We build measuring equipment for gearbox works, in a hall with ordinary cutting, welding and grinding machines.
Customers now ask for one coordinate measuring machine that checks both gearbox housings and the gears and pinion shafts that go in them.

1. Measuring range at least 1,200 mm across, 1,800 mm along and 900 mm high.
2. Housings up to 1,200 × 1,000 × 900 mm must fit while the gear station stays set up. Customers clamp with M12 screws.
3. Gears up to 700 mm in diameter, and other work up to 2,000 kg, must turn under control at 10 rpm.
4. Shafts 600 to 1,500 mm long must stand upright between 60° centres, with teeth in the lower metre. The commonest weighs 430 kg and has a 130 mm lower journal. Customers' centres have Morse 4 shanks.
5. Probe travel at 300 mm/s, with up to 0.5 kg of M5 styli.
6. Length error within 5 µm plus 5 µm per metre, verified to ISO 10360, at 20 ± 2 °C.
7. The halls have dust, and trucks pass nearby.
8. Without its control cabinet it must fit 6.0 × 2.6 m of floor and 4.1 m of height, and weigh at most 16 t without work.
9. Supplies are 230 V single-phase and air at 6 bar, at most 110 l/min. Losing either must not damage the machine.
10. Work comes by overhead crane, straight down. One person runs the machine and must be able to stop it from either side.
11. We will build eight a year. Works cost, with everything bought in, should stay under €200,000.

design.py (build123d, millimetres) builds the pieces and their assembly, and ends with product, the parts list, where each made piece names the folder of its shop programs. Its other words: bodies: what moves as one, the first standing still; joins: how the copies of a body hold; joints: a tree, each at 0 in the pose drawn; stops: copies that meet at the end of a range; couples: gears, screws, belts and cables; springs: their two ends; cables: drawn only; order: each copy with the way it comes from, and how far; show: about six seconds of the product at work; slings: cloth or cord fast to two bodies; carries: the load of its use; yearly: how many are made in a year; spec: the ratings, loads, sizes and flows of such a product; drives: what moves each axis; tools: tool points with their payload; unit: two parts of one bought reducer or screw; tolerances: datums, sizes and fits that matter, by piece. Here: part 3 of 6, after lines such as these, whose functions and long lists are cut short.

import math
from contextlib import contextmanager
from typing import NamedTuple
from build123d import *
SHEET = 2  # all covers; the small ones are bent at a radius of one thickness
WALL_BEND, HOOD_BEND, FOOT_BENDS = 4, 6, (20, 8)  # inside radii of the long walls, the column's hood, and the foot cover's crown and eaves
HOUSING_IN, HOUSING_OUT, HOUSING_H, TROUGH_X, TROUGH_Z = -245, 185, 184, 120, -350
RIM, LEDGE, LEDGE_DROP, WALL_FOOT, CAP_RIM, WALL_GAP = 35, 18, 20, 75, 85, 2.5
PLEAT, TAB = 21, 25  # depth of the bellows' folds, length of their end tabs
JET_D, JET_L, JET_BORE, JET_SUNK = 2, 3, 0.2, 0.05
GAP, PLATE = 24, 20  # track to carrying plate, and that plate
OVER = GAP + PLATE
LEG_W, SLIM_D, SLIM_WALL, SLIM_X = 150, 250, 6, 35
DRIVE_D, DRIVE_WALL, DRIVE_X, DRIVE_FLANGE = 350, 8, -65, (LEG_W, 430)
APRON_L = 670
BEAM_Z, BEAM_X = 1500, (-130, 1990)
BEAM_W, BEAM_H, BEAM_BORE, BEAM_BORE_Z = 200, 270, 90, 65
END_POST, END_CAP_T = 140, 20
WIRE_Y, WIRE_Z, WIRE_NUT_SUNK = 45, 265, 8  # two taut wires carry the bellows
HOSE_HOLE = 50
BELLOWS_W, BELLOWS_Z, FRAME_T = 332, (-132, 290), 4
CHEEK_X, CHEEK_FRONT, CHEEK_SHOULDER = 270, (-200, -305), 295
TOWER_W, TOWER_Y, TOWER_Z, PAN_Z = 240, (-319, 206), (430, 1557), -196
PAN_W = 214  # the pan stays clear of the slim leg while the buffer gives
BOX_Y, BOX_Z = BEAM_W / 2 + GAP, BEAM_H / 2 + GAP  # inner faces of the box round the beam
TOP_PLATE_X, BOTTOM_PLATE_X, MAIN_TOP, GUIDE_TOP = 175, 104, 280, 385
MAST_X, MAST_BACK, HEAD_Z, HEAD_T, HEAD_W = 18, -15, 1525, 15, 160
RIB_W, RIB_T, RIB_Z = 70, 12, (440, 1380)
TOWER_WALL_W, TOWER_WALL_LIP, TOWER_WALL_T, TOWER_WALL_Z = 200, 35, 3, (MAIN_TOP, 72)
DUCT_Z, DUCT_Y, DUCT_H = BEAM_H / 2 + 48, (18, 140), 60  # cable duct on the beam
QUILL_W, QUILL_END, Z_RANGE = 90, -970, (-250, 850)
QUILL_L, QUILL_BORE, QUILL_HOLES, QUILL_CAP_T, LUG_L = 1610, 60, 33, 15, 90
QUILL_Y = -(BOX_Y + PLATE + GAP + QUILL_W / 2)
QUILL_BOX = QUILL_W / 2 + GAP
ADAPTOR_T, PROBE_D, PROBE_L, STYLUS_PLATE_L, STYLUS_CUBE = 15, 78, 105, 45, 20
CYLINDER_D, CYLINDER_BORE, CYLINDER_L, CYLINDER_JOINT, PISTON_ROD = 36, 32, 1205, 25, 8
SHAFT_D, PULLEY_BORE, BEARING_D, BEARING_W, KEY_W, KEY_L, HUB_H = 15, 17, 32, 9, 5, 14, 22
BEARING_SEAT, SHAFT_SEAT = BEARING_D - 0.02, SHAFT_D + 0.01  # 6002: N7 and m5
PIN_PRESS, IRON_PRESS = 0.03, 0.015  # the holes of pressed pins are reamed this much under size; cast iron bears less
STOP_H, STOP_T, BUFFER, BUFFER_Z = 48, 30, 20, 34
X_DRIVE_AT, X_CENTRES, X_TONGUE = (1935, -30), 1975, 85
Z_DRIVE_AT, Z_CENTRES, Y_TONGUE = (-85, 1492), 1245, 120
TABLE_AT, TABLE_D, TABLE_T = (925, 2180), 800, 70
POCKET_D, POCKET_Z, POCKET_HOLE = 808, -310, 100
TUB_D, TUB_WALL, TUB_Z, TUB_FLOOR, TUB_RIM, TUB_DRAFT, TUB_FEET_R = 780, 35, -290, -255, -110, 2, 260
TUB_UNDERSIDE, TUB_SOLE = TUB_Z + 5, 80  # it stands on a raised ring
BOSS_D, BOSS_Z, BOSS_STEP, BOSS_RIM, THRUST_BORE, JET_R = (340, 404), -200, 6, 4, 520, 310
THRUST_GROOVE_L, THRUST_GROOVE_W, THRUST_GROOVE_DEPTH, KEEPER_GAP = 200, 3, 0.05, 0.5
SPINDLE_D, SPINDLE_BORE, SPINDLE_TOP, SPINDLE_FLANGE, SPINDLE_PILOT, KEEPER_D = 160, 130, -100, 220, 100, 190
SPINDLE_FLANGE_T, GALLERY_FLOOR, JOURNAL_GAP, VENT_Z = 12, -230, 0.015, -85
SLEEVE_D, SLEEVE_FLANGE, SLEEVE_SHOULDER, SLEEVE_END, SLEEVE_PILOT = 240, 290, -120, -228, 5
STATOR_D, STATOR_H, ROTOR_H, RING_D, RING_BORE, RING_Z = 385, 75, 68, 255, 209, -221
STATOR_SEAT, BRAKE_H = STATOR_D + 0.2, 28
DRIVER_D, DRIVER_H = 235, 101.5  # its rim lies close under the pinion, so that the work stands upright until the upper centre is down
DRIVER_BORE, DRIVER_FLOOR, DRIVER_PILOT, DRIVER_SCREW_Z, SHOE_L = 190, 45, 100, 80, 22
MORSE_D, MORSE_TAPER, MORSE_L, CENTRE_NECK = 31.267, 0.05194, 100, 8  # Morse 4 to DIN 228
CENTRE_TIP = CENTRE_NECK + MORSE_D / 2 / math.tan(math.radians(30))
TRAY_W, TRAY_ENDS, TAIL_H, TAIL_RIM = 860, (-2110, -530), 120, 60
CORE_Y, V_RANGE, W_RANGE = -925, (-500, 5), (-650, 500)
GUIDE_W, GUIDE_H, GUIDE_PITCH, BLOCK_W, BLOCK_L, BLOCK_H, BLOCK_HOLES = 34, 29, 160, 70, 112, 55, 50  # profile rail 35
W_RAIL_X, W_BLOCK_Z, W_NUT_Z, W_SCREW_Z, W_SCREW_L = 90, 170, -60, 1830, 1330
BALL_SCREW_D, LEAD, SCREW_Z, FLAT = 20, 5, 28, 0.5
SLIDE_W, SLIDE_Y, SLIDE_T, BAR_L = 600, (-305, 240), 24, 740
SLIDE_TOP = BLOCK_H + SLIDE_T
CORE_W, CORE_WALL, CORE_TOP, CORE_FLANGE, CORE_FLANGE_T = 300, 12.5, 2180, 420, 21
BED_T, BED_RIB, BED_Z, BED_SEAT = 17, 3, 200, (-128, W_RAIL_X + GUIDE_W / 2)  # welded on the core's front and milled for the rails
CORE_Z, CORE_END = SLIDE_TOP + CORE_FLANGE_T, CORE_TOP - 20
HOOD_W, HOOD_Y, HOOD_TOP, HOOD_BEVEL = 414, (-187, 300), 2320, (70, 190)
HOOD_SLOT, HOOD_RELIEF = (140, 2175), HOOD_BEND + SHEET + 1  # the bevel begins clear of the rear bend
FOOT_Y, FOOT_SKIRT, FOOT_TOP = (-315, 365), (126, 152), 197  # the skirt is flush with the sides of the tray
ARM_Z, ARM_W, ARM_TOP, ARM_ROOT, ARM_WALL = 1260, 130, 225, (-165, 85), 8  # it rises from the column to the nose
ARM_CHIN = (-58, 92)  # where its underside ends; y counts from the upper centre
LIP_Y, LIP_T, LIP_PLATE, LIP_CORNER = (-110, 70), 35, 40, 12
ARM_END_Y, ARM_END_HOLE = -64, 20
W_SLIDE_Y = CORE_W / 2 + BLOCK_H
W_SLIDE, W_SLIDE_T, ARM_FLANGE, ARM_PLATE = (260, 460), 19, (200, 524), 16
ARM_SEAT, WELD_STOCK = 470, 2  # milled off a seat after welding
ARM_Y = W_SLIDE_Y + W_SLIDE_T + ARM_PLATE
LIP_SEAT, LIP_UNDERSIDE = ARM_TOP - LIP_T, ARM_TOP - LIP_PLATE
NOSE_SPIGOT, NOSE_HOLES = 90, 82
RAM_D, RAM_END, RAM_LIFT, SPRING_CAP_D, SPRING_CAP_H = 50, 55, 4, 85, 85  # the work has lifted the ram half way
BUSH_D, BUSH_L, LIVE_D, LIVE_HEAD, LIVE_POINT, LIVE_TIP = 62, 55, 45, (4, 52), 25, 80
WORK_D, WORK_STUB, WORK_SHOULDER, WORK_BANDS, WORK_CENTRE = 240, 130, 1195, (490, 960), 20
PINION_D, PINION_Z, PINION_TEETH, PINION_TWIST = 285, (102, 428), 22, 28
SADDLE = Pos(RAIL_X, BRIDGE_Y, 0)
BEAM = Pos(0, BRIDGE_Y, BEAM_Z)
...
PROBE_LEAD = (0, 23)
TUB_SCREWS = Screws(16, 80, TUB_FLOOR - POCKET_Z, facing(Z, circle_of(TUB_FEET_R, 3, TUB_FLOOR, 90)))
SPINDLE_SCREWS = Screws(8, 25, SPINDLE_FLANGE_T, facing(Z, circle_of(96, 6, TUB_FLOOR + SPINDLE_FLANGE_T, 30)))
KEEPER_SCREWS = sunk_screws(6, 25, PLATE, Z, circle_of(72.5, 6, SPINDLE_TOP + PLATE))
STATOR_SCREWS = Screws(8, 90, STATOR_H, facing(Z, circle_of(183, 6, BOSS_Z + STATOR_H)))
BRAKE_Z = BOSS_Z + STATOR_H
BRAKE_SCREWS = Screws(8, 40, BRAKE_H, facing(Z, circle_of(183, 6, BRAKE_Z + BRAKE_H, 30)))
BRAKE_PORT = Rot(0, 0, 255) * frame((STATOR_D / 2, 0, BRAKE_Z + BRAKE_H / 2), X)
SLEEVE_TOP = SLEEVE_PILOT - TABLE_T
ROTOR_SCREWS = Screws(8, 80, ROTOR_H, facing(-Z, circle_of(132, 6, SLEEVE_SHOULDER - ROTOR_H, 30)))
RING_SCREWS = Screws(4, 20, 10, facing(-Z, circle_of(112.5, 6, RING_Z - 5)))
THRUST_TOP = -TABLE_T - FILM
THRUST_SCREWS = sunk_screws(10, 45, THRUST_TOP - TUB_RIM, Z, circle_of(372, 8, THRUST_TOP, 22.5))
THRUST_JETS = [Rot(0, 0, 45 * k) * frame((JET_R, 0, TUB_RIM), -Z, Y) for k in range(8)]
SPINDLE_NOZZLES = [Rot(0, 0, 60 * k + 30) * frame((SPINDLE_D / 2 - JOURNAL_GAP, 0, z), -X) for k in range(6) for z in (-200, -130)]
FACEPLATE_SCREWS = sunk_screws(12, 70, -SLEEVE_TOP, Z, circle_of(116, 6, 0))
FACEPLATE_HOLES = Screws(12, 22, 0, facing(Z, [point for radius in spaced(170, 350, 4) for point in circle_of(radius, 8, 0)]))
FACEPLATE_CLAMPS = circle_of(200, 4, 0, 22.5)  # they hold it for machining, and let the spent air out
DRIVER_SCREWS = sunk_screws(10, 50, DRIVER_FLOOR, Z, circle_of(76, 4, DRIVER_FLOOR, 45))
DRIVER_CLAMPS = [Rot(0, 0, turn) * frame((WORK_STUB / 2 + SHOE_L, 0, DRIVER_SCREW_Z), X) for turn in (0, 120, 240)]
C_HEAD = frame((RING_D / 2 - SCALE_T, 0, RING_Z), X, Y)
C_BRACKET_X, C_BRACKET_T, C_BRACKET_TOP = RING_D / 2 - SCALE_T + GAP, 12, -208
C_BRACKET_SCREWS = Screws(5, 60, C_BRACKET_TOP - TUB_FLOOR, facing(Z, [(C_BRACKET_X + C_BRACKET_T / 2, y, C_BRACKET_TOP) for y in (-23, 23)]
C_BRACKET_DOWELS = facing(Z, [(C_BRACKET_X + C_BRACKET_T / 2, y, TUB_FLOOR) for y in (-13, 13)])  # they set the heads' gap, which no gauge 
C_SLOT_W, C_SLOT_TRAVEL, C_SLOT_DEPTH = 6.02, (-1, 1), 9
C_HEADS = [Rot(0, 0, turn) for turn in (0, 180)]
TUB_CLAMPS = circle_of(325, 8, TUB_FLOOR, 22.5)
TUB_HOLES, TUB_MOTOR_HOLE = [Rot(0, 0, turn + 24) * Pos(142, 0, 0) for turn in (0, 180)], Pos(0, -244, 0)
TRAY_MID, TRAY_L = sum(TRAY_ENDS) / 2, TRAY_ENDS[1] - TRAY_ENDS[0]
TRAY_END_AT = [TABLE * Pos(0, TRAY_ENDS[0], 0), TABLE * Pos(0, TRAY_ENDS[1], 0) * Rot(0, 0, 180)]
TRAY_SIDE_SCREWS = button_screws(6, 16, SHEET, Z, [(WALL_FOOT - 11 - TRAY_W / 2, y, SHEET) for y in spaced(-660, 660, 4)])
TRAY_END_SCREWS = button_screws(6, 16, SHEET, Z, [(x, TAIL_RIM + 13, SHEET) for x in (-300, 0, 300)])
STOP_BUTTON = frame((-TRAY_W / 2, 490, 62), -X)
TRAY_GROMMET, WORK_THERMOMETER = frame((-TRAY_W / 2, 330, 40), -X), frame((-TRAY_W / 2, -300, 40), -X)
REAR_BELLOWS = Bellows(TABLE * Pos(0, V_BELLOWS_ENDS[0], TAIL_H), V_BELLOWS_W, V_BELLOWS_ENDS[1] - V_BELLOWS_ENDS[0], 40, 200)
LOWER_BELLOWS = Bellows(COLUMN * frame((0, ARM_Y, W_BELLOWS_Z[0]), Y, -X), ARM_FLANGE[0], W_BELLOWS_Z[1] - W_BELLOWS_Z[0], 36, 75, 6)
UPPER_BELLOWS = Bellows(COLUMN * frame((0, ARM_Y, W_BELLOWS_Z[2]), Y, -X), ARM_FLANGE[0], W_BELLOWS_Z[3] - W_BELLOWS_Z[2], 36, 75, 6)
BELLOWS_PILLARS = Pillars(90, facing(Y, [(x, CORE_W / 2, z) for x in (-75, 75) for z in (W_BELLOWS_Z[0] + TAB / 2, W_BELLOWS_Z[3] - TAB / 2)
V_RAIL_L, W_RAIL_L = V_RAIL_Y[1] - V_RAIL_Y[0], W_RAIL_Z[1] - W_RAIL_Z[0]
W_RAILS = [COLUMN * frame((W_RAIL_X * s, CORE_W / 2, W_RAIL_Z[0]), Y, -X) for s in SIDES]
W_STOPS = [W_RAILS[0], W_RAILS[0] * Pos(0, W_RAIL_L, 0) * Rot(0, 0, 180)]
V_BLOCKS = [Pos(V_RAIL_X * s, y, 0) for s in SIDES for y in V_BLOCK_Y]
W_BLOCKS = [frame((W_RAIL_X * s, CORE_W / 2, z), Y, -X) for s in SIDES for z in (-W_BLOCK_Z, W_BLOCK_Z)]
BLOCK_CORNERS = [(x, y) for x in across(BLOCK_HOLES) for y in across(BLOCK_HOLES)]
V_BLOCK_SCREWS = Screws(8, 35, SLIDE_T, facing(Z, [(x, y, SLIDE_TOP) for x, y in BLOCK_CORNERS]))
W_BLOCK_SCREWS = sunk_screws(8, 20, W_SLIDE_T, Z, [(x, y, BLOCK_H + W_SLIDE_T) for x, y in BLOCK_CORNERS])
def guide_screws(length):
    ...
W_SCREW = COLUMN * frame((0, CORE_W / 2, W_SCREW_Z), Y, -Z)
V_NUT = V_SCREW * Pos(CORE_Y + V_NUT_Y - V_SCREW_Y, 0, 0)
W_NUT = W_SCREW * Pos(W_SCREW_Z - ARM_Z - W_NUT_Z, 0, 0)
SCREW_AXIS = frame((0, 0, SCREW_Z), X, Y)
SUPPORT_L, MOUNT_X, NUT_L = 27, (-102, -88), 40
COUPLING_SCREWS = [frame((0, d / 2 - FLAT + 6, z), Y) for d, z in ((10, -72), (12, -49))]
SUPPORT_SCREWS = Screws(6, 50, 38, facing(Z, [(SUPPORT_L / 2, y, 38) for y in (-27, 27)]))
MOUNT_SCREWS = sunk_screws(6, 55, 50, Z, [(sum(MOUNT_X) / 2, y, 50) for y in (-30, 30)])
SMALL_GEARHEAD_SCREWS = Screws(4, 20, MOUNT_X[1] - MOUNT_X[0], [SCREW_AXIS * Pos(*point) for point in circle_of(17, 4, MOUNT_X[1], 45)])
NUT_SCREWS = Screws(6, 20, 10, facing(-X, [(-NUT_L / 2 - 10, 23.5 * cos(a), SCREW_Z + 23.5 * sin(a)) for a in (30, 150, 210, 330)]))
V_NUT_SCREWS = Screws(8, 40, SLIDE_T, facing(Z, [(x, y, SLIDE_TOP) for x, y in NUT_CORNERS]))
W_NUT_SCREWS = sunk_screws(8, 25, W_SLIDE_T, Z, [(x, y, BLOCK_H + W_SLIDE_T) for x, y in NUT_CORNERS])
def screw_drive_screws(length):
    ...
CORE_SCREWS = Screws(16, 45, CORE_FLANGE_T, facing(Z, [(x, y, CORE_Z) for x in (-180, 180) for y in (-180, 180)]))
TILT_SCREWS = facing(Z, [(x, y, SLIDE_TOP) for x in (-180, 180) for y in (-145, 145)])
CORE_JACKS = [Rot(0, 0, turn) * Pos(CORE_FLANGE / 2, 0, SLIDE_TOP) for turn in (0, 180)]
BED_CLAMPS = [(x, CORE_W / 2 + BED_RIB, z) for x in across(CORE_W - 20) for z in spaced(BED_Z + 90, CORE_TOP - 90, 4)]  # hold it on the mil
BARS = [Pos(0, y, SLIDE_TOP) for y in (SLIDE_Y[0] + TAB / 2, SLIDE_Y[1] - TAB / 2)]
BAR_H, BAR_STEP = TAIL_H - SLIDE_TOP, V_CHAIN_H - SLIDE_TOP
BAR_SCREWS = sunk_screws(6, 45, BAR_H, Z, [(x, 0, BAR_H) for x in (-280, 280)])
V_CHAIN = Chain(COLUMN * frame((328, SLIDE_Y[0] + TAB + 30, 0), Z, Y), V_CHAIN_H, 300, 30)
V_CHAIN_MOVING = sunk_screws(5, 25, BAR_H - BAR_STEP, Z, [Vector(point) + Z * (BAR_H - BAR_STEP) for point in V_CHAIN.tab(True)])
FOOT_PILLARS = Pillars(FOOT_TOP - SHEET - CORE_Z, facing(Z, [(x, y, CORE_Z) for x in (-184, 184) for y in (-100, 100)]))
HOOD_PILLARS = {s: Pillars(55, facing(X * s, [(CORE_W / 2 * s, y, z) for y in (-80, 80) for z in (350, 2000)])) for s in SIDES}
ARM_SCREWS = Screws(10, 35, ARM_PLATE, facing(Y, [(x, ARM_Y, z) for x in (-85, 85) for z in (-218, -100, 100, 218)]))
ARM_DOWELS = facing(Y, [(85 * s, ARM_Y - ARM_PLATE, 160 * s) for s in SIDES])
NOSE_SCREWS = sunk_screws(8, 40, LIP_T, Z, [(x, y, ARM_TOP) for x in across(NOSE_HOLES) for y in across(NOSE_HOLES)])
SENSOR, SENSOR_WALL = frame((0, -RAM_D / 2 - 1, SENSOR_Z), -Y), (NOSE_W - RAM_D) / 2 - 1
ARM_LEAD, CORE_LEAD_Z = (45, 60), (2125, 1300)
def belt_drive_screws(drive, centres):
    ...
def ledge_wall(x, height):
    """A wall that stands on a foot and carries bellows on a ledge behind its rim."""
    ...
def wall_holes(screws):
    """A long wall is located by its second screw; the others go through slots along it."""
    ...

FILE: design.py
def make_foot_plate():
    with BuildPart() as part:
        prism(rectangle(across(LEG_W - 2 * SLIM_WALL - 4), across(SLIM_D - 2 * SLIM_WALL - 4), 8), GAP, OVER)
        clear(FOOT_SCREWS)
        stud_holes(FOOT_PAD)
        bore(20, GAP, OVER, [Pos(0, 92, 0)])
    return part.part


APRON_NUTS = (NEAR_BELLOWS.screws(True), FAR_BELLOWS.screws(False))


def make_apron():
    x0, x1 = across(Y_BELLOWS_W, HOUSING_MID)
    with BuildPart() as part:  # closes the housing round the drive leg
        prism(bent([(x0, HOUSING_TOP - 17), (x0, HOUSING_TOP), (x1, HOUSING_TOP), (x1, HOUSING_TOP - 17)]), *across(APRON_L), FRONT)
        prism(rectangle(across(LEG_W + 4, DRIVE_X), across(DRIVE_D + 4), 2 * DRIVE_WALL + 2), HOUSING_H, HOUSING_TOP, mode=CUT)
        clear(APRON_PILLARS.screws)
        clinch_holes(*[s.inside(SADDLE) for s in APRON_NUTS])
    return part.part


def make_chain_hanger():
    low, high = TROUGH_Z + SHEET + Y_CHAIN.height, OVER + HANGER_T
    with BuildPart() as part:
        prism(bent([(76, high), (HANGER_X, high), (HANGER_X, low), (58, low)], HANGER_T), *across(44, HANGER_Y), FRONT)
        clear(HANGER_SCREWS, Y_CHAIN.screws(True, HANGER_T).at(SADDLE.inverse() * Y_CHAIN.place))
    return part.part


def beam_screws():
    fixed = [*belt_drive_screws(X_DRIVE, X_CENTRES), STOP_SCREWS.at(*X_STOPS)]
    return [*[s.inside(BEAM) for s in fixed], END_CAP_SCREWS.at(END_CAPS[0]), END_PILLARS.studs]


def make_beam():
    with BuildPart() as part:
        block(BEAM_X, across(BEAM_W), across(BEAM_H))
        chamfer(part.edges().filter_by(Axis.X), 3)
        bore(BEAM_BORE, *BEAM_X, facing(X, [(0, 0, BEAM_BORE_Z * s) for s in SIDES]))
        bore(HOSE_HOLE, -BEAM_H / 2, -BEAM_BORE_Z, [Pos(x, 0, 0) for x in LEG_X])
        clear(BEAM_SCREWS)
        dowel_holes(BEAM_DOWELS, 12)  # in bonded bushes
        sockets(*beam_screws())
    return part.part


def make_beam_end_cap():
    y, (low, high) = BELLOWS_W / 2 + 4, (BELLOWS_Z[0] - 3, BELLOWS_Z[1] + 5)
    with BuildPart() as part:
        prism(both_halves([(y - 30, low, 6), (y, low + 60, 6), (y, high - 20, 6), (y - 12, high, 6)]), 0, END_CAP_T, Plane.YZ)
        clear(END_CAP_SCREWS, END_FRAME_SCREWS)
        bore(CLEARANCE[4], -END_CAP_T, 0, WIRE_SEATS)
        bore(COUNTERBORE[6], 0, WIRE_NUT_SUNK, WIRE_SEATS)
    return part.part


def make_guide_wire():
    with BuildPart() as part:
        rod(2, 0, WIRE_L)
        rod(4, -6, 24)
        rod(4, WIRE_L - 24, WIRE_L + 6)
    return part.part


def hoop(inset, width):
    """The section of the beam's bellows, open below."""
    y, z = BELLOWS_W / 2 - inset, BELLOWS_Z[1] - inset
    return both_halves([(y - width, z - width), (y - width, BELLOWS_Z[0]), (y, BELLOWS_Z[0]), (y, z)])


def make_bellows_frame():
    with BuildPart() as part:
        prism(hoop(0, PLEAT), 0, FRAME_T, Plane.YZ)
        bore(4, 0, FRAME_T, facing(X, [(0, y, z) for y, z in FRAME_HOLES]))
    return part.part


def make_beam_bellows(side):
    stations = spaced(FRAME_T + 1, X_BELLOWS_L[side] - FRAME_T - 1, 2 * X_BELLOWS_FOLDS[side] + 1)
    with BuildPart() as part:
        loft([outline(hoop((PLEAT - 1.5) * (k % 2), 1.5), Plane.YZ.offset(x)) for k, x in enumerate(stations)], ruled=True)
        for x in (FRAME_T, stations[-1]):
            prism(hoop(0, PLEAT), x, x + 1, Plane.YZ)
    return part.part


DUCT_X = [(BEAM.inverse() * stop * Pos(0, -BUFFER - STOP_T, 0)).position.X for stop in X_STOPS]


def make_cable_duct():
    with BuildPart() as part:
        prism(bent([(DUCT_Y[1], DUCT_Z + DUCT_H), (DUCT_Y[1], DUCT_Z), (DUCT_Y[0], DUCT_Z)]), *DUCT_X, Plane.YZ)
        clear(DUCT_SCREW.at(*X_STOPS).inside(BEAM), X_CHAIN.screws(False, SHEET).at(BEAM.inverse() * X_CHAIN.place))
    return part.part


# ================================================================ carriage
def wing_outline(low, high):
    """The main and rear plates: narrow below, where they pass the legs."""
    return [(BOTTOM_PLATE_X, low), (BOTTOM_PLATE_X, -BEAM_H / 2 + 8, 12), (WING_X, -BEAM_H / 2 + 8), (WING_X, high)]


def make_main_plate():
    with BuildPart() as part:
        ear = [(TOP_PLATE_X + 10, DECK_Z + 6, 30), (QUILL_BOX + PLATE + 6, GUIDE_TOP), (QUILL_BOX, GUIDE_TOP), (QUILL_BOX, MAIN_TOP, 6.5)]
        prism(both_halves([*wing_outline(-DECK_Z, BOX_Z), *ear]), MAIN_Y, -BOX_Y, FRONT)
        clear(TOP_PLATE_SCREWS, BOTTOM_FRONT_SCREWS, MAST_SCREWS, *SIDE_SCREWS.values())
        tap(LOWER_BUFFER, *CHEEK_SCREWS.values())
        stud_holes(BEAM_FRONT_PADS, *QUILL_REAR_PADS)
        # Reamed through into the quill's sides once these are squared; the sides' holes are then opened to H7
        dowel_holes([place for s in SIDES for place in SIDE_DOWELS[s]], press=PIN_PRESS, through=PLATE)
    return part.part


def make_rear_plate():
    with BuildPart() as part:
        prism(both_halves([*wing_outline(-BOX_Z, 100)[:2], (WING_X - 8, -BEAM_H / 2 + 8, 10), (WING_X - 8, 100, 10), (TOP_PLATE_X, BOX_Z)]),
                BOX_Y, BOX_Y + PLATE, FRONT)
        prism(rectangle(across(220), across(130), 25), BOX_Y, BOX_Y + PLATE, FRONT, CUT)
        tap(REAR_PLATE_SCREWS, BOTTOM_REAR_SCREWS)
        tap(TOWER_FOOT_SCREWS[1], COVER_PILLARS[1].studs, *[pillars.studs for pillars in CHEEK_PILLARS.values()], through=PLATE)
        stud_holes(BEAM_REAR_PADS)
    return part.part


def make_top_plate():
    with BuildPart() as part:
        block(across(2 * TOP_PLATE_X), (-BOX_Y, BOX_Y + PLATE), (BOX_Z, DECK_Z))
        clear(REAR_PLATE_SCREWS)
        tap(TOP_PLATE_SCREWS)
        tap(TONGUE_SCREWS.at(CARRIAGE.inverse() * X_TONGUE_AT), ANGLE_SCREWS, through=PLATE)
        stud_holes(BEAM_TOP_PADS)
    return part.part


def make_bottom_plate():
    with BuildPart() as part:
        block(across(2 * BOTTOM_PLATE_X), (-BOX_Y, BOX_Y + PLATE), (-DECK_Z, -BOX_Z))
        clear(BOTTOM_REAR_SCREWS, sensor_screws(X_HEAD), sensor_screws(X_SWITCH))
        tap(BOTTOM_FRONT_SCREWS)
        tap(PAN_PILLARS.studs, through=PLATE)
        stud_holes(BEAM_BOTTOM_PAD)
    return part.part


def make_quill_side(side):
    with BuildPart() as part:
        block(across(PLATE, SIDE_X * side), (FRONT_Y + PLATE, MAIN_Y), (-DECK_Z, GUIDE_TOP))
        tap(SIDE_SCREWS[side], FRONT_SCREWS[side], TOWER_FOOT_SCREWS[-1])
        stud_holes(QUILL_SIDE_PADS[side])
        dowel_holes(SIDE_DOWELS[side])
        if side > 0:
            clear(sensor_screws(Z_HEAD), sensor_screws(Z_SWITCH))
    return part.part


def make_quill_front():
    with BuildPart() as part:
        prism(rectangle(across(2 * (QUILL_BOX + PLATE)), (-DECK_Z, GUIDE_TOP)), FRONT_Y, FRONT_Y + PLATE, FRONT)
        prism(rectangle(across(90), across(200, 60), 20), FRONT_Y, FRONT_Y + PLATE, FRONT, CUT)
        clear(*FRONT_SCREWS.values(), TOWER_FOOT_SCREWS[-1])
        tap(COVER_PILLARS[-1].studs, through=PLATE)
        stud_holes(*QUILL_FRONT_PADS)
    return part.part


def make_mast():
    foot = -60
    with BuildPart() as part:  # carries the Z drive and the head plate
        prism([(-BOX_Y, DECK_Z), (foot, DECK_Z), (foot, 270, 20), (MAST_BACK, 320, 20), (MAST_BACK, HEAD_Z), (-BOX_Y, HEAD_Z)], MAST_X,
                MAST_X + PLATE, Plane.YZ)
        tap(MAST_SCREWS, HEAD_MAST_SCREWS, RIB_SCREWS)
        tap(*[s.inside(CARRIAGE) for s in belt_drive_screws(Z_DRIVE, Z_CENTRES)], MANIFOLD_SCREWS.at(MAST_MANIFOLD, MAST_REGULATOR),
                BOARD_POSTS.at(MAST_BOARD), through=PLATE)
    return part.part


def make_mast_rib():
    with BuildPart() as part:  # keeps the mast straight against the belt's pull
        block((MAST_X, MAST_X + RIB_W), (MAST_BACK, MAST_BACK + RIB_T), RIB_Z)
        clear(RIB_SCREWS)
    return part.part


def make_tower_wall(side):
    x, y = TOWER_WALL_W / 2, TOWER_FACE[side]
    section = bent([(x * side, y + TOWER_WALL_LIP), (x * side, y), (-x * side, y), (-x * side, y + TOWER_WALL_LIP)], TOWER_WALL_T)
    with BuildPart() as part:  # front and rear wall brace the head plate sideways
        prism(section, TOWER_WALL_Z[side > 0], HEAD_Z + HEAD_T + 3)
        clear(TOWER_FOOT_SCREWS[side], TOWER_HEAD_SCREWS[side])
        bore(14, 0, TOWER_WALL_T, COVER_PILLARS[side].places)
    return part.part

def make_head_plate():
    with BuildPart() as part:  # the balance cylinder hangs from it
        block(across(HEAD_W), (TOWER_FACE[-1], TOWER_FACE[1]), (HEAD_Z, HEAD_Z + HEAD_T))
        prism(rectangle(across(HEAD_W - 60), (-50, 85), 20), HEAD_Z, HEAD_Z + HEAD_T, mode=CUT)
        clear(HEAD_MAST_SCREWS, CYLINDER_SCREW)
        tap(*TOWER_HEAD_SCREWS.values())
        tap(LID_PILLARS.studs, UPPER_BUFFER, through=HEAD_T)
    return part.part


def make_chain_angle():
    y = DUCT_Y[1] - SHEET - X_CHAIN.height
    with BuildPart() as part:
        prism(bent([(y, DECK_Z + 62), (y, DECK_Z), (-11.5, DECK_Z)], ANGLE_T), *across(60, X_CHAIN_TAB), Plane.YZ)
        clear(ANGLE_SCREWS, X_CHAIN.screws(True, ANGLE_T).at(CARRIAGE.inverse() * X_CHAIN.place))
    return part.part


def make_cheek(side):
    out, inner, low, back = CHEEK_X * side, (TOWER_W / 2 + SHEET) * side, BELLOWS_Z[0], TOWER_Y[1]
    front = [(out, CHEEK_FRONT[0], low), (out, CHEEK_FRONT[0], CHEEK_SHOULDER), (inner, CHEEK_FRONT[1], TOWER_Z[0]), (inner, CHEEK_FRONT[1], low)]
    rear = [(x, back, z) for x, y, z in front]
    with BuildPart() as part:
        folded([[front[0], front[1], rear[1], rear[0]], [front[1], front[2], rear[2], rear[1]], front, rear], (inner, 0, 0))
        prism(rectangle((-BEAM_W / 2 - 10, BOX_Y + PLATE + 3), (low - 10, BELLOWS_Z[1] - PLEAT - 2), 6), *across(3 * SHEET, out), Plane.YZ, CUT)
        clear(CHEEK_SCREWS[side], CHEEK_FRAME_SCREWS[side], CHEEK_PILLARS[side].screws)
    return part.part


def make_carriage_cover(side):
    x, y = TOWER_W / 2, TOWER_Y[side > 0]
    with BuildPart() as part:
        prism(bent([(-x, y - 30 * side), (-x, y), (x, y), (x, y - 30 * side)][::side]), PAN_Z, TOWER_Z[0])
        clear(COVER_PILLARS[side].screws)
    return part.part


def make_hood_spigot():
    with BuildPart() as part:  # stands out of a cover and leads the tower hood in
        prism(bent([(0, -30), (0, -2), (4, 15)]), *across(TOWER_W - 4 * SHEET - 1), Plane.YZ)
    return part.part


def make_carriage_pan():
    x, top = PAN_W / 2, BELLOWS_Z[0] - 6
    with BuildPart() as part:
        prism(bent([(x, top), (x, PAN_Z), (-x, PAN_Z), (-x, top)]), TOWER_Y[0] + 30.5, TOWER_Y[1] - 30.5, FRONT)
        prism(rectangle(across(QUILL_W + 10), across(QUILL_W + 10, QUILL_Y), 4), PAN_Z, PAN_Z + SHEET, mode=CUT)
        clear(PAN_PILLARS.screws)
    return part.part


TOWER_DEPTH = TOWER_Y[1] - TOWER_Y[0]


def make_tower_half():
    x, y = TOWER_W / 2, TOWER_DEPTH / 2
    with BuildPart() as part:
        prism(bent([(x - SHEET, -y), (-x, -y), (-x, y)]), 0, TOWER_Z[1] - TOWER_Z[0] - SHEET)
    return part.part


def make_tower_lid():
    with BuildPart() as part:
        prism(rectangle(across(TOWER_W), TOWER_Y, 2 * SHEET), TOWER_Z[1] - SHEET, TOWER_Z[1])
        clear(LID_PILLARS.screws)
    return part.part


# ================================================================ quill
def quill_screws():
    return [QUILL_CAP_SCREWS.at(QUILL_TOP), PROBE_SCREWS]


def make_quill():
    with BuildPart() as part:
        block(across(QUILL_W), across(QUILL_W), (0, QUILL_L))
        chamfer(part.edges().filter_by(Axis.Z), 2)
        chamfer(part.edges().group_by(Axis.Z)[0], 1)  # leads it in between the pads
        bore(QUILL_BORE, 0, QUILL_L)
        sockets(*quill_screws())
    return part.part


def make_quill_cap():
    with BuildPart() as part:
        prism(rectangle(across(QUILL_W), (-QUILL_W / 2, LUG_Y[1]), 4), 0, QUILL_CAP_T)
        bore(QUILL_BORE - 2, 0, QUILL_CAP_T)
        clear(QUILL_CAP_SCREWS, LUG_SCREWS)
    return part.part


def make_quill_lug():
    with BuildPart() as part:  # the Z belt pulls here
        block((LUG_X, LUG_X + PLATE), LUG_Y, (-LUG_L, 0))
        tap(LUG_SCREWS)
        tap(TONGUE_SCREWS.at((QUILL * QUILL_TOP).inverse() * Z_TONGUE_AT), through=PLATE)
    return part.part


def make_probe_adaptor():
    with BuildPart() as part:
        prism(rectangle(across(QUILL_W - 1), across(QUILL_W - 1), 4), -ADAPTOR_T, 0)
        rod(QUILL_BORE - 0.3, 0, 4)  # pilot in the quill's bore
        bore(CLEARANCE[8], -ADAPTOR_T, 4)
        bore(10, -ADAPTOR_T, 4, [Pos(*PROBE_LEAD, 0)])
        clear(PROBE_SCREWS)
    return part.part


PROBE_END = -ADAPTOR_T - PROBE_L
CUBE_Z = PROBE_END - STYLUS_PLATE_L - STYLUS_CUBE / 2
STYLI = [frame((0, 0, CUBE_Z - STYLUS_CUBE / 2), -Z), frame((0, -STYLUS_CUBE / 2, CUBE_Z), -Y)]
STYLUS_L, EXTENSION_L = 75, 100


def make_probe():
    with BuildPart() as part:
        prism(rectangle(across(QUILL_W - 2), across(QUILL_W - 2), 6), -ADAPTOR_T - 8, -ADAPTOR_T)
        turned([(0, PROBE_END), (PROBE_D / 2, PROBE_END, 3), (PROBE_D / 2, -ADAPTOR_T - 8), (0, -ADAPTOR_T - 8)])
        bore(QUILL_BORE, -ADAPTOR_T - 14, -ADAPTOR_T)
        clear(PROBE_SCREWS)
    return part.part


def make_stylus_plate():
    with BuildPart() as part:
        turned([(0, PROBE_END), (34, PROBE_END), (34, PROBE_END - 14), (14, PROBE_END - STYLUS_PLATE_L), (0, PROBE_END - STYLUS_PLATE_L)])
        block(across(STYLUS_CUBE), across(STYLUS_CUBE), across(STYLUS_CUBE, CUBE_Z))
        bore(5, -7, 0, STYLI)
    return part.part


def make_stylus_extension():
    with BuildPart() as part:  # M5; takes the side stylus past the carriage's cover and the arm's lip
        turned([(0, -6), (2.5, -6), (2.5, 0), (5.5, 0), (5.5, EXTENSION_L), (0, EXTENSION_L)])
        bore(5, EXTENSION_L - 7, EXTENSION_L)
    return part.part


def make_stylus():
    with BuildPart() as part:  # M5
        turned([(0, -6), (2.5, -6), (2.5, 0), (5.5, 0), (5.5, 12), (2, 20), (2, STYLUS_L), (0, STYLUS_L)])
        with Locations((0, 0, STYLUS_L)):
            Sphere(3)
    return part.part


PORT_X = CYLINDER_D / 2 + 3


def make_cylinder_barrel():
    with BuildPart() as part:  # it hangs from a ball joint
        turned([(0, 0), (10, 0), (10, -22, 3), (5, -22), (5, -CYLINDER_JOINT), (0, -CYLINDER_JOINT)])
        rod(CYLINDER_D, -CYLINDER_L, -CYLINDER_JOINT)
        bore(CYLINDER_BORE, 12 - CYLINDER_L, -CYLINDER_JOINT - 24)
        bore(PISTON_ROD + 0.1, -CYLINDER_L, 12 - CYLINDER_L)
        bore(8, -18, 0)
        block((CYLINDER_D / 2 - 1, PORT_X + 4), across(8), (-CYLINDER_L, 20 - CYLINDER_L))  # the air goes in under the piston
        bore(4.2, 8 - CYLINDER_L, 20 - CYLINDER_L, [Pos(PORT_X, 0, 0)])
    return part.part


def make_cylinder_rod():
    piston = HEAD_Z - CYLINDER_JOINT - 35 - QUILL_END - Z_RANGE[1]
    with BuildPart() as part:  # with a ball joint at its foot
        turned([(0, -ADAPTOR_T - 10), (4, -ADAPTOR_T - 10), (4, 4), (9, 4), (9, 24, 3), (PISTON_ROD / 2, 24), (PISTON_ROD / 2, piston - 22), (0, piston - 22)])
        rod(CYLINDER_BORE - 0.1, piston - 22, piston)
    return part.part


# ================================================================ rotary table
def tub_profile(stock=0):
    """Half the section of the table housing, with that much stock on its machined faces. The mould parts at its underside."""
    r, draft, rim, floor, boss, sole = TUB_D / 2, tan(TUB_DRAFT), TUB_RIM + stock, TUB_FLOOR + stock, BOSS_Z + BOSS_RIM + stock, TUB_Z - stock
    feet = [(TUB_FEET_R + s * (TUB_SOLE / 2 - (TUB_UNDERSIDE - z) * draft), z, *root) for s in SIDES for z, *root in ((TUB_UNDERSIDE, 3), (sole,))[::-s]]
    wall = [(r + (TUB_RIM - TUB_UNDERSIDE) * draft, TUB_UNDERSIDE), (r - stock * draft, rim), (r - TUB_WALL + stock * draft, rim),
            (r - TUB_WALL - (TUB_RIM - TUB_FLOOR) * draft, TUB_FLOOR, 12)]
    seat, register = (boss, []) if stock else (BOSS_Z, [(STATOR_SEAT / 2, boss), (STATOR_SEAT / 2, BOSS_Z)])  # centres the stator
    ring = [(BOSS_D[1] / 2 + (BOSS_Z + BOSS_RIM - TUB_FLOOR) * draft, TUB_FLOOR, 12), (BOSS_D[1] / 2 - stock * draft, boss), *register,
            (BOSS_D[0] / 2 + (seat - TUB_FLOOR - BOSS_STEP) * draft, seat)]
    corner = [(BOSS_D[0] / 2 - (BOSS_STEP - stock) * draft, floor, stock)] if stock else [(BOSS_D[0] / 2, floor + BOSS_STEP), (BOSS_D[0] / 2, floor)]
    return [(0, TUB_UNDERSIDE), *feet, *wall, *ring, *corner, (0, floor)]


def make_table_housing():
    with BuildPart() as part:
        revolve(outline(tub_profile(), FRONT), Axis.Z)
        bore(SPINDLE_PILOT, TUB_Z, TUB_FLOOR)
        bore(25, TUB_Z, TUB_FLOOR, TUB_HOLES)
        bore(35, TUB_Z, TUB_FLOOR, [TUB_MOTOR_HOLE])
        bore(CLEARANCE[8], TUB_Z - TUB_FLOOR, 0, facing(Z, TUB_CLAMPS))  # hold it on the mill, and drain it
        clear(TUB_SCREWS)
        tap(SPINDLE_SCREWS, STATOR_SCREWS, THRUST_SCREWS, C_BRACKET_SCREWS.at(*C_HEADS))
        dowel_holes([turn * place for turn in C_HEADS for place in C_BRACKET_DOWELS], 6, press=IRON_PRESS)
    return part.part


def make_table_foot():
    with BuildPart() as part:
        turned([(8.75, 0), (35, 0, 1), (35, TUB_Z - POCKET_Z, 1), (8.75, TUB_Z - POCKET_Z)])
    return part.part


SPINDLE_INLET = frame((0, 0, TUB_FLOOR - 10), -Z)


def make_table_spindle():
    r, flange, floor = SPINDLE_D / 2 - JOURNAL_GAP, TUB_FLOOR + SPINDLE_FLANGE_T, GALLERY_FLOOR
    with BuildPart() as part:  # hollow: it is the air gallery of the journal
        pilot = [(0, TUB_FLOOR - 10), (SPINDLE_PILOT / 2 - 0.02, TUB_FLOOR - 10, 1), (SPINDLE_PILOT / 2 - 0.02, TUB_FLOOR), (SPINDLE_FLANGE / 2, TUB_FLOOR, 1)]
        turned([*pilot, (SPINDLE_FLANGE / 2, flange, 1), (r, flange), (r, SPINDLE_TOP, 1), (SPINDLE_BORE / 2, SPINDLE_TOP, 1),
                (SPINDLE_BORE / 2, floor), (0, floor)])
        clear(SPINDLE_SCREWS)
        tap(KEEPER_SCREWS)
        bore(JET_D, 0, r - SPINDLE_BORE / 2 + 1, SPINDLE_NOZZLES)
        bore(4.2, -35, 0, [SPINDLE_INLET])
        bore(5, -8, 0, [SPINDLE_INLET])
    return part.part


def make_keeper():
    r, top = SPINDLE_BORE / 2 - 0.05, SPINDLE_TOP + PLATE
    with BuildPart() as part:  # shuts the gallery and stops the table lifting
        turned([(0, SPINDLE_TOP - 10), (r, SPINDLE_TOP - 10, 1), (r, SPINDLE_TOP), (KEEPER_D / 2, SPINDLE_TOP, 0.5), (KEEPER_D / 2, top, 1), (0, top)])
        turned(rectangle((r - 1.55, r), across(2.8, SPINDLE_TOP - 5)), CUT)
        clear(KEEPER_SCREWS)
    return part.part


def make_o_ring():
    with BuildPart() as part:
        Torus(64.4, 1)
    return part.part


def make_table_sleeve():
    r, shoulder, recess = SLEEVE_D / 2 - 0.02, SPINDLE_TOP - KEEPER_GAP, KEEPER_D / 2 + 2
    with BuildPart() as part:
        outside = [(RING_BORE / 2 - 0.02, SLEEVE_END, 1), (RING_BORE / 2 - 0.02, RING_Z + 5), (r, RING_Z + 5, 1), (r, SLEEVE_SHOULDER),
                (SLEEVE_FLANGE / 2 - 0.03, SLEEVE_SHOULDER, 1), (SLEEVE_FLANGE / 2 - 0.03, SLEEVE_TOP, 1)]
        turned([(SPINDLE_D / 2, SLEEVE_END, 1), *outside, (recess, SLEEVE_TOP, 1), (recess, shoulder), (SPINDLE_D / 2, shoulder, 1)])
        tap(FACEPLATE_SCREWS, ROTOR_SCREWS, RING_SCREWS)
        bore(6, recess - 1, SLEEVE_FLANGE / 2, [Rot(0, 0, 120 * k + 30) * frame((0, 0, VENT_Z), X) for k in range(3)])  # vents for the journal's air
    return part.part


def make_stator():
    with BuildPart() as part:
        turned(rectangle((SLEEVE_FLANGE / 2 + 1, STATOR_D / 2), (BOSS_Z, BOSS_Z + STATOR_H)))
        for z in spaced(BOSS_Z + 20, BOSS_Z + STATOR_H - 20, 3):
            turned(rectangle((STATOR_D / 2 - 3, STATOR_D / 2), across(8, z)), CUT)
        clear(STATOR_SCREWS)
        sockets(BRAKE_SCREWS)
    return part.part


def make_table_brake():
    with BuildPart() as part:  # its springs grip the sleeve's flange; air opens it
        turned(rectangle((SLEEVE_FLANGE / 2 + 0.1, STATOR_D / 2), (BRAKE_Z, BRAKE_Z + BRAKE_H)))
        clear(BRAKE_SCREWS)
        bore(COUNTERBORE[8], 0, BRAKE_H, STATOR_SCREWS.places)
        bore(4.2, -12, 0, [BRAKE_PORT])
    return part.part


def make_rotor():
    with BuildPart() as part:
        turned(rectangle((SLEEVE_D / 2, SLEEVE_FLANGE / 2), (SLEEVE_SHOULDER - ROTOR_H, SLEEVE_SHOULDER)))
        clear(ROTOR_SCREWS)
    return part.part


def make_encoder_ring():
    with BuildPart() as part:
        turned(rectangle((RING_BORE / 2, RING_D / 2), across(10, RING_Z)))
        clear(RING_SCREWS)
    return part.part


def make_head_bracket():
    with BuildPart() as part:
        block((C_BRACKET_X, C_BRACKET_X + C_BRACKET_T), across(58), (TUB_FLOOR, C_BRACKET_TOP))
        clear(C_BRACKET_SCREWS, sensor_screws(C_HEAD, C_BRACKET_T))
        dowel_holes(C_BRACKET_DOWELS[:1], 6)
        slots(C_SLOT_W, C_SLOT_TRAVEL, TUB_FLOOR, TUB_FLOOR + C_SLOT_DEPTH, [C_BRACKET_DOWELS[1].position], 90)  # the second dowel only keeps it square
    return part.part


def make_thrust_ring():
    with BuildPart() as part:  # hard chromed and lapped flat to 0.002: the faceplate floats on it, and lands only at standstill
        turned(rectangle((THRUST_BORE / 2, TUB_D / 2), (TUB_RIM, THRUST_TOP)))
        clear(THRUST_SCREWS)
        bore(5, -8, 0, THRUST_JETS)
        drilled(4.2, 34, THRUST_JETS)
        bore(JET_D, TUB_RIM - THRUST_TOP, 0, THRUST_JETS)
        with BuildSketch(Plane.XY.offset(THRUST_TOP)) as grooves:  # spread the air, each from a jet of its own
            with PolarLocations(JET_R, len(THRUST_JETS)):
                SlotOverall(THRUST_GROOVE_L, THRUST_GROOVE_W, rotation=90)
        extrude(grooves.sketch, -THRUST_GROOVE_DEPTH, mode=CUT)
    return part.part


def make_faceplate():
    with BuildPart() as part:  # stress-relieved; both faces are lapped flat and parallel to 0.002
        # centring bore 100 H6
        turned([(DRIVER_PILOT / 2, SLEEVE_TOP), (SLEEVE_FLANGE / 2, SLEEVE_TOP), (SLEEVE_FLANGE / 2, -TABLE_T), (TABLE_D / 2, -TABLE_T),
                (TABLE_D / 2, 0), (DRIVER_PILOT / 2, 0)])
        clear(FACEPLATE_SCREWS)
        bore(CLEARANCE[8], -TABLE_T, 0, facing(Z, FACEPLATE_CLAMPS))
        tap(FACEPLATE_HOLES, DRIVER_SCREWS)
    return part.part


def morse_socket(z, way):
    """The half section of a Morse 4 socket that opens at z, from its mouth to its floor."""
    depth = MORSE_L + 5
    return [(MORSE_D / 2, z), (MORSE_D / 2 - depth * MORSE_TAPER / 2, z + depth * way)]


def make_driver():
    pilot, r = DRIVER_PILOT / 2 - 0.02, DRIVER_D / 2
    mouth, floor = morse_socket(DRIVER_FLOOR, -1)
    with BuildPart() as part:  # holds the lower centre, and turns the work by three screws; the crane keeps the work until both centres hold it
        turned([floor, (pilot, floor[1], 1), (pilot, 0), (r, 0, 1), (r, DRIVER_H, 2), (DRIVER_BORE / 2, DRIVER_H, 1), (DRIVER_BORE / 2, DRIVER_FLOOR), mouth])
        clear(DRIVER_SCREWS)
        bore(12, 0, 35, DRIVER_CLAMPS)
    return part.part


def make_clamp_shoe():
    with BuildPart() as part:  # spares the work's journal
        turned([(0, -SHOE_L), (10, -SHOE_L, 1), (10, 0, 1), (0, 0)])
        tap(Screws(12, 10, 0, HERE))
    return part.part


def centre_profile():
    r, tip = MORSE_D / 2 + 0.01, 1
    end = r - MORSE_L * MORSE_TAPER / 2
    return [(end - 1, -MORSE_L), (end + MORSE_TAPER / 2, 1 - MORSE_L), (r, 0), (r, CENTRE_NECK), (tip, CENTRE_TIP - tip / tan(30))]


def make_centre():
    with BuildPart() as part:  # 60 degrees, Morse 4
        turned([(0, -MORSE_L), *centre_profile(), (0, centre_profile()[-1][1])])
    return part.part


def make_live_centre():
    r, (low, high) = LIVE_D / 2, LIVE_HEAD
    with BuildPart() as part:  # Morse 4
        turned([(0, -MORSE_L), *centre_profile()[:3], (centre_profile()[2][0], low), (r, low, 2), (r, high, 6), (0, high)])
        bore(LIVE_POINT + 0.1, low + 16, high)
    return part.part


def make_live_point():
    r, tip, low = LIVE_POINT / 2, 1, LIVE_HEAD[0] + 16
    with BuildPart() as part:  # 60 degrees
        turned([(0, low), (r, low), (r, LIVE_TIP - r / tan(30)), (tip, LIVE_TIP - tip / tan(30)), (0, LIVE_TIP - tip / tan(30))])
    return part.part


def make_pinion_shaft():
    r, stub, sink = WORK_D / 2, WORK_STUB / 2, WORK_CENTRE / 2 / tan(30)
    low, high = DRIVER_FLOOR + CENTRE_TIP - sink, ARM_Z + RAM_END - LIVE_TIP + sink
    bands = [point for z in WORK_BANDS for point in ((r, z - 22), (r - 8, z - 12), (r - 8, z + 12), (r, z + 22))]
    pitch, root = 360 / PINION_TEETH, r - 2
    tooth = ((root, -0.33), (root + 12, -0.25), (PINION_D / 2, -0.1), (PINION_D / 2, 0.1), (root + 12, 0.25), (root, 0.33))
    with BuildPart() as part:
        ends = [(0, low + sink), (WORK_CENTRE / 2, low), (stub, low, 3), (stub, PINION_Z[0]), (root - 2, PINION_Z[0]),
                (root - 2, PINION_Z[1]), (r, PINION_Z[1] + 10)]
        turned([*ends, *bands, (r, WORK_SHOULDER, 4), (stub, WORK_SHOULDER), (stub, high, 3), (WORK_CENTRE / 2, high), (0, high - sink)])
        teeth = outline([(radius * cos((k + turn) * pitch), radius * sin((k + turn) * pitch)) for k in range(PINION_TEETH) for radius, turn in tooth],
                Plane.XY.offset(PINION_Z[0]))
        add(Solid.extrude_linear_with_rotation(teeth.face(), (0, 0, PINION_Z[0]), Z * (PINION_Z[1] - PINION_Z[0]), -PINION_TWIST))
    return part.part


# ================================================================ tailstock
def make_tray_side(button):
    with BuildPart() as part:
        prism(ledge_wall(-TRAY_W / 2, TAIL_H - SHEET), *across(TRAY_L - 2 * (SHEET + WALL_GAP)), FRONT)
        wall_holes(TRAY_SIDE_SCREWS)
        if button:
            bore(22.3, -SHEET, 0, [STOP_BUTTON])
            bore(10, -SHEET, 0, [TRAY_GROMMET])
    return part.part


def make_tray_end():
    foot = TAIL_RIM + 25
    with BuildPart() as part:
        prism(bent([(foot, 0), (0, 0), (0, TAIL_H), (TAIL_RIM, TAIL_H)]), *across(TRAY_W), Plane.YZ)
        for s in SIDES:  # clears the feet of the side walls
            block((s * TRAY_W / 2, s * (TRAY_W / 2 - WALL_FOOT - 2)), (0, foot), (0, 2.5 * SHEET), CUT)
        clear(TRAY_END_SCREWS)
        clinch_holes(REAR_BELLOWS.screws(False).inside(TRAY_END_AT[0]))
    return part.part


def guide_section(play=0):
    x = GUIDE_W / 2 + play
    return both_halves([(x, 0), (x, 10 + play), (x - 4, 14 + play), (x - 4, 18 - play), (x, 22 - play), (x, GUIDE_H + play)])


def make_guide_rail(length):
    with BuildPart() as part:
        prism(guide_section(), 0, length, FRONT)
        clear(guide_screws(length))
    return part.part


def make_guide_block():
    with BuildPart() as part:
        block(across(BLOCK_W), across(BLOCK_L - 30), (7.5, BLOCK_H))
        block(across(BLOCK_W - 2), across(BLOCK_L), (7.5, BLOCK_H - 4))
        prism(guide_section(0.04), *across(BLOCK_L), FRONT, CUT)
        bore(8, BLOCK_H - 13, BLOCK_H, [Pos(x, y, 0) for x, y in BLOCK_CORNERS])
    return part.part


def make_ball_screw(length):
    r, seat = BALL_SCREW_D / 2, SHAFT_SEAT / 2
    driven = [(0, -58), (6, -58, 0.5), (6, -40), (7.5, -40, 0.5), (7.5, -SUPPORT_L), (seat, -SUPPORT_L), (seat, 0)]
    with BuildPart() as part:
        turned([*driven, (r, 0), (r, length), (seat, length), (seat, length + SUPPORT_L, 0.5), (0, length + SUPPORT_L)])
        block(across(12), (6 - FLAT, 6), (-58, -43), CUT)
    return part.part


def make_shaft_nut():
    with BuildPart() as part:
        rod(22, -1, 0)
        prism(rectangle(across(22), across(22), 3), -8, -1)
        bore(SHAFT_D, -8, 0)
    return part.part


def make_ball_nut():
    with BuildPart() as part:
        rod(58, -NUT_L / 2 - 10, -NUT_L / 2, [SCREW_AXIS])
        block(across(2 * NUT_L), across(60), across(44, SCREW_Z), Mode.INTERSECT)
        rod(36, -NUT_L / 2, NUT_L / 2, [SCREW_AXIS])
        bore(BALL_SCREW_D + 0.1, -NUT_L, NUT_L, [SCREW_AXIS])
        clear(NUT_SCREWS)
    return part.part


def make_nut_housing():
    with BuildPart() as part:
        block(across(NUT_L), across(90), (5, BLOCK_H))
        bore(36, -NUT_L, NUT_L, [SCREW_AXIS])
        tap(NUT_SCREWS, V_NUT_SCREWS)
    return part.part


def make_screw_support():
    with BuildPart() as part:
        prism(both_halves([(35, 0), (35, 38), (20, 38), (20, 48)]), 0, SUPPORT_L, Plane.YZ)
        bore(22.1, 0, SUPPORT_L, [SCREW_AXIS])
        bore(28.1, 7.95, SUPPORT_L - 7.95, [SCREW_AXIS])
        clear(SUPPORT_SCREWS)
    return part.part


def make_support_ring():
    with BuildPart() as part:
        turned([(7.5, 0), (11, 0), (11, 8), (14, 8), (14, SUPPORT_L - 8), (11, SUPPORT_L - 8), (11, SUPPORT_L), (7.5, SUPPORT_L)])
    return part.part


def make_coupling():
    with BuildPart() as part:
        turned([(5, -78), (15, -78, 1), (15, -42, 1), (6, -42), (6, -60), (5, -60)])
        for z in (-64, -56):
            turned(rectangle((13, 15), across(2, z)), CUT)
        bore(4, -7, 5, COUPLING_SCREWS)
    return part.part


def make_motor_mount():
    with BuildPart() as part:  # gear head 40: pilot 26, four M4 on 34
        block(MOUNT_X, across(76), (0, 50))
        bore(26, *MOUNT_X, [SCREW_AXIS])
        clear(MOUNT_SCREWS, SMALL_GEARHEAD_SCREWS)
    return part.part


def make_small_motor():
    face = MOUNT_X[0]
    with BuildPart() as part:
        rod(40, face - 39, face)
        rod(26, face, face + 2)
        prism(rectangle(across(42), across(42), 4), face - 145, face - 39)
        block((21, 33), across(18), (face - 143, face - 121))
        bore(10.1, face - 18, face + 2)
        bore(4, face - 8, face, [Pos(*point) for point in circle_of(17, 4, 0, 45)])
    return part.part


def make_small_motor_shaft():
    with BuildPart() as part:
        rod(10, MOUNT_X[0] - 18, -64)
        block(across(10), (5 - FLAT, 5), (-80, -64), CUT)
    return part.part


def make_column_slide():
    with BuildPart() as part:
        prism(rectangle(across(SLIDE_W), SLIDE_Y, 10), BLOCK_H, SLIDE_TOP)
        clear(V_BLOCK_SCREWS.at(*V_BLOCKS), V_NUT_SCREWS.at(COLUMN.inverse() * V_NUT))
        tap(CORE_SCREWS, BAR_SCREWS.at(*BARS), JACK_BLOCK_SCREWS.at(*CORE_JACKS), through=SLIDE_T)
        bore(120, BLOCK_H, SLIDE_TOP)
    return part.part


def make_bellows_bar():
    with BuildPart() as part:
        block(across(BAR_L), across(TAB), (0, BAR_H))
        block((SLIDE_W / 2, BAR_L / 2), across(TAB), (0, BAR_STEP), CUT)  # the chain's moving end lies in this step
        clear(BAR_SCREWS, V_CHAIN_MOVING.at((COLUMN * BARS[0]).inverse() * V_CHAIN.place))
        tap(REAR_BELLOWS.screws(True, 10).inside(COLUMN * BARS[0]))
    return part.part


def make_core_flange():
    with BuildPart() as part:
        prism(rectangle(across(CORE_FLANGE), across(CORE_FLANGE), 20), SLIDE_TOP, CORE_Z)
        clear(CORE_SCREWS)
        tap(FOOT_PILLARS.studs, through=CORE_FLANGE_T)
        bore(12, 0, CORE_FLANGE_T, TILT_SCREWS)
        bore(120, SLIDE_TOP, CORE_Z)
    return part.part


def make_column_core():
    inner = CORE_W - 2 * CORE_WALL
    with BuildPart() as part:
        prism(rectangle(across(CORE_W), across(CORE_W, -BED_T), 1.5 * CORE_WALL), CORE_Z, CORE_END)
        prism(rectangle(across(inner), across(inner, -BED_T), CORE_WALL / 2), CORE_Z, CORE_END, mode=CUT)
        tap(*[pillars.studs for pillars in HOOD_PILLARS.values()], through=CORE_WALL)
        bore(25, -CORE_WALL, 0, [frame((0, CORE_W / 2 - BED_T, CORE_LEAD_Z[0]), Y), frame((CORE_W / 2, 0, CORE_LEAD_Z[1]), X)])
    return part.part

def make_rail_bed():
    fixed = [guide_screws(W_RAIL_L).at(*W_RAILS), STOP_SCREWS.at(*W_STOPS), *[s.at(W_SCREW) for s in screw_drive_screws(W_SCREW_L)]]
    face = CORE_W / 2
    with BuildPart() as part:  # the right rail lies against its rib
        block(across(CORE_W), (face - BED_T, face + BED_RIB), (BED_Z, CORE_TOP))
        block(BED_SEAT, (face, face + BED_RIB), (BED_Z, CORE_TOP), CUT)
        bore(CLEARANCE[8], -BED_T - BED_RIB, 0, facing(Y, BED_CLAMPS))
        tap(*[s.inside(COLUMN) for s in fixed], BELLOWS_PILLARS.studs, through=BED_T)
        bore(25, -BED_T, 0, [frame((0, face, CORE_LEAD_Z[0]), Y)])
    return part.part


def make_foot_cover():
    top = [(x, y, FOOT_TOP) for x, y in rectangle(across(HOOD_W + 12), (HOOD_Y[0] - 6, HOOD_Y[1] + 6))]
    eaves, hem = ([(x, y, z) for x, y in rectangle(across(TRAY_W), FOOT_Y)] for z in FOOT_SKIRT[::-1])
    rings = [[upper[k - 1], upper[k], lower[k], lower[k - 1]] for upper, lower in ((top, eaves), (eaves, hem)) for k in range(4)]
    with BuildPart() as part:  # one blank; its hips and corners are TIG welded and ground flush
        folded([top, *rings], (0, 0, 0), radii=FOOT_BENDS)
        prism(rectangle(across(CORE_W + 20), (-CORE_W / 2 - BED_T - 10, ARM_Y + 10), 10), FOOT_TOP - SHEET, FOOT_TOP, mode=CUT)  # lifts past the rails
        clear(FOOT_PILLARS.screws)
    return part.part


def make_hood_half(side):
    x, (rear, front), top, knee = HOOD_W / 2 * side, HOOD_Y, HOOD_TOP - SHEET, HOOD_TOP - HOOD_BEVEL[1]
    with BuildPart() as part:
        prism(bent([(0, front), (x, front), (x, rear), (0, rear)][::side], radius=HOOD_BEND), FOOT_TOP, top)
        block(across(HOOD_SLOT[0]), (0, front), (FOOT_TOP, HOOD_SLOT[1]), CUT)
        prism([(rear, knee), (rear + HOOD_RELIEF, knee), *hood_bevel()[:2], (0, top), (0, HOOD_TOP), (rear, HOOD_TOP)], *across(HOOD_W), Plane.YZ, CUT)
        clear(HOOD_PILLARS[side].screws)
    return part.part


def hood_bevel(start=HOOD_RELIEF):
    """The underside of the lid, from this far inside the rear face over the bevel to the front."""
    slope = HOOD_BEVEL[1] / HOOD_BEVEL[0]
    y, low, top = HOOD_Y[0] + start, HOOD_TOP - HOOD_BEVEL[1] + start * slope - 3 * SHEET, HOOD_TOP - SHEET
    return [(y, low), (y + (top - low) / slope, top, SHEET), (HOOD_Y[1], top)]


def make_hood_lid():
    with BuildPart() as part:
        prism(bent([point[:2] for point in hood_bevel(SHEET + 0.4)[::-1]]), *across(HOOD_W), Plane.YZ)
        across_sheet = part.edges().filter_by(lambda edge: edge.geom_type == GeomType.LINE and edge.length < SHEET + 0.01).sort_by(Axis.Y)
        fillet([*across_sheet[:2], *across_sheet[-2:]], HOOD_BEND + SHEET)
    return part.part


def make_arm_slide():
    with BuildPart() as part:
        prism(rectangle(across(W_SLIDE[0]), across(W_SLIDE[1]), 6), W_SLIDE_Y, W_SLIDE_Y + W_SLIDE_T, FRONT)
        clear(W_BLOCK_SCREWS.at(*W_BLOCKS), W_NUT_SCREWS.at(ARM.inverse() * W_NUT))
        tap(ARM_SCREWS, through=W_SLIDE_T)
        dowel_holes(ARM_DOWELS, press=PIN_PRESS, through=W_SLIDE_T)
        bore(20, W_SLIDE_Y, ARM_Y, [frame((ARM_LEAD[0], 0, ARM_LEAD[1]), Y)])
    return part.part


def make_arm_flange():
    back = ARM_Y - ARM_PLATE
    with BuildPart() as part:
        prism(rectangle(across(ARM_FLANGE[0] + 6), across(ARM_FLANGE[1]), 6), back - WELD_STOCK, ARM_Y, FRONT)
        block(across(ARM_FLANGE[0] + 6), (back - WELD_STOCK, back), across(ARM_SEAT), CUT)
        clear(ARM_SCREWS)
        dowel_holes(ARM_DOWELS, through=ARM_PLATE)
        tap(LOWER_BELLOWS.screws(True).inside(ARM), UPPER_BELLOWS.screws(False).inside(ARM), through=ARM_PLATE + WELD_STOCK)
        bore(20, W_SLIDE_Y, ARM_Y, [frame((ARM_LEAD[0], 0, ARM_LEAD[1]), Y)])
    return part.part


FLOOR_ROOT, ROOF_ROOT = (Vector(0, ARM_Y + CORE_Y, z) for z in ARM_ROOT)
FLOOR_SLOPE, ROOF_SLOPE = Vector(0, *ARM_CHIN) - FLOOR_ROOT, Vector(0, LIP_Y[0], ARM_TOP) - ROOF_ROOT
ARM_INSIDE = across(ARM_W - 2 * ARM_WALL)


def make_arm_side():
    notch = [(ARM_CHIN[0], LIP_UNDERSIDE), (LIP_Y[0], LIP_UNDERSIDE), (LIP_Y[0], ARM_TOP)]
    with BuildPart() as part:
        prism([(FLOOR_ROOT.Y, FLOOR_ROOT.Z), ARM_CHIN, *notch, (ROOF_ROOT.Y, ROOF_ROOT.Z)], *across(ARM_WALL), Plane.YZ)
    return part.part


def make_arm_floor():
    length = (ARM_END_Y - ARM_WALL - FLOOR_ROOT.Y) / FLOOR_SLOPE.normalized().Y
    with BuildPart() as part:
        block(ARM_INSIDE, (ARM_WALL * FLOOR_SLOPE.Z / FLOOR_SLOPE.Y, length), (0, ARM_WALL))
    return part.part


def make_arm_roof():
    with BuildPart() as part:
        block(ARM_INSIDE, (0, ROOF_SLOPE.length - ARM_WALL * ROOF_SLOPE.Z / ROOF_SLOPE.Y), (-ARM_WALL, 0))
    return part.part


def make_arm_end():
    with BuildPart() as part:  # closes the box behind the nose
        block(ARM_INSIDE, (ARM_END_Y - ARM_WALL, ARM_END_Y), (ARM_CHIN[1], LIP_UNDERSIDE))
        bore(ARM_END_HOLE, 0, ARM_W, [SENSOR])
    return part.part


def lip_outline():
    (rear, front), x = LIP_Y, ARM_W / 2
    return both_halves([(x, rear), (x, front, LIP_CORNER)])


def make_arm_lip():
    with BuildPart() as part:  # its seat and its bore, H7, are cut after welding, square to the flange
        prism(lip_outline(), LIP_UNDERSIDE, ARM_TOP)
        block(across(ARM_W), (ARM_CHIN[0], LIP_Y[1]), (LIP_UNDERSIDE, LIP_SEAT), CUT)
        bore(NOSE_SPIGOT, LIP_SEAT, ARM_TOP)
        clear(NOSE_SCREWS)
    return part.part
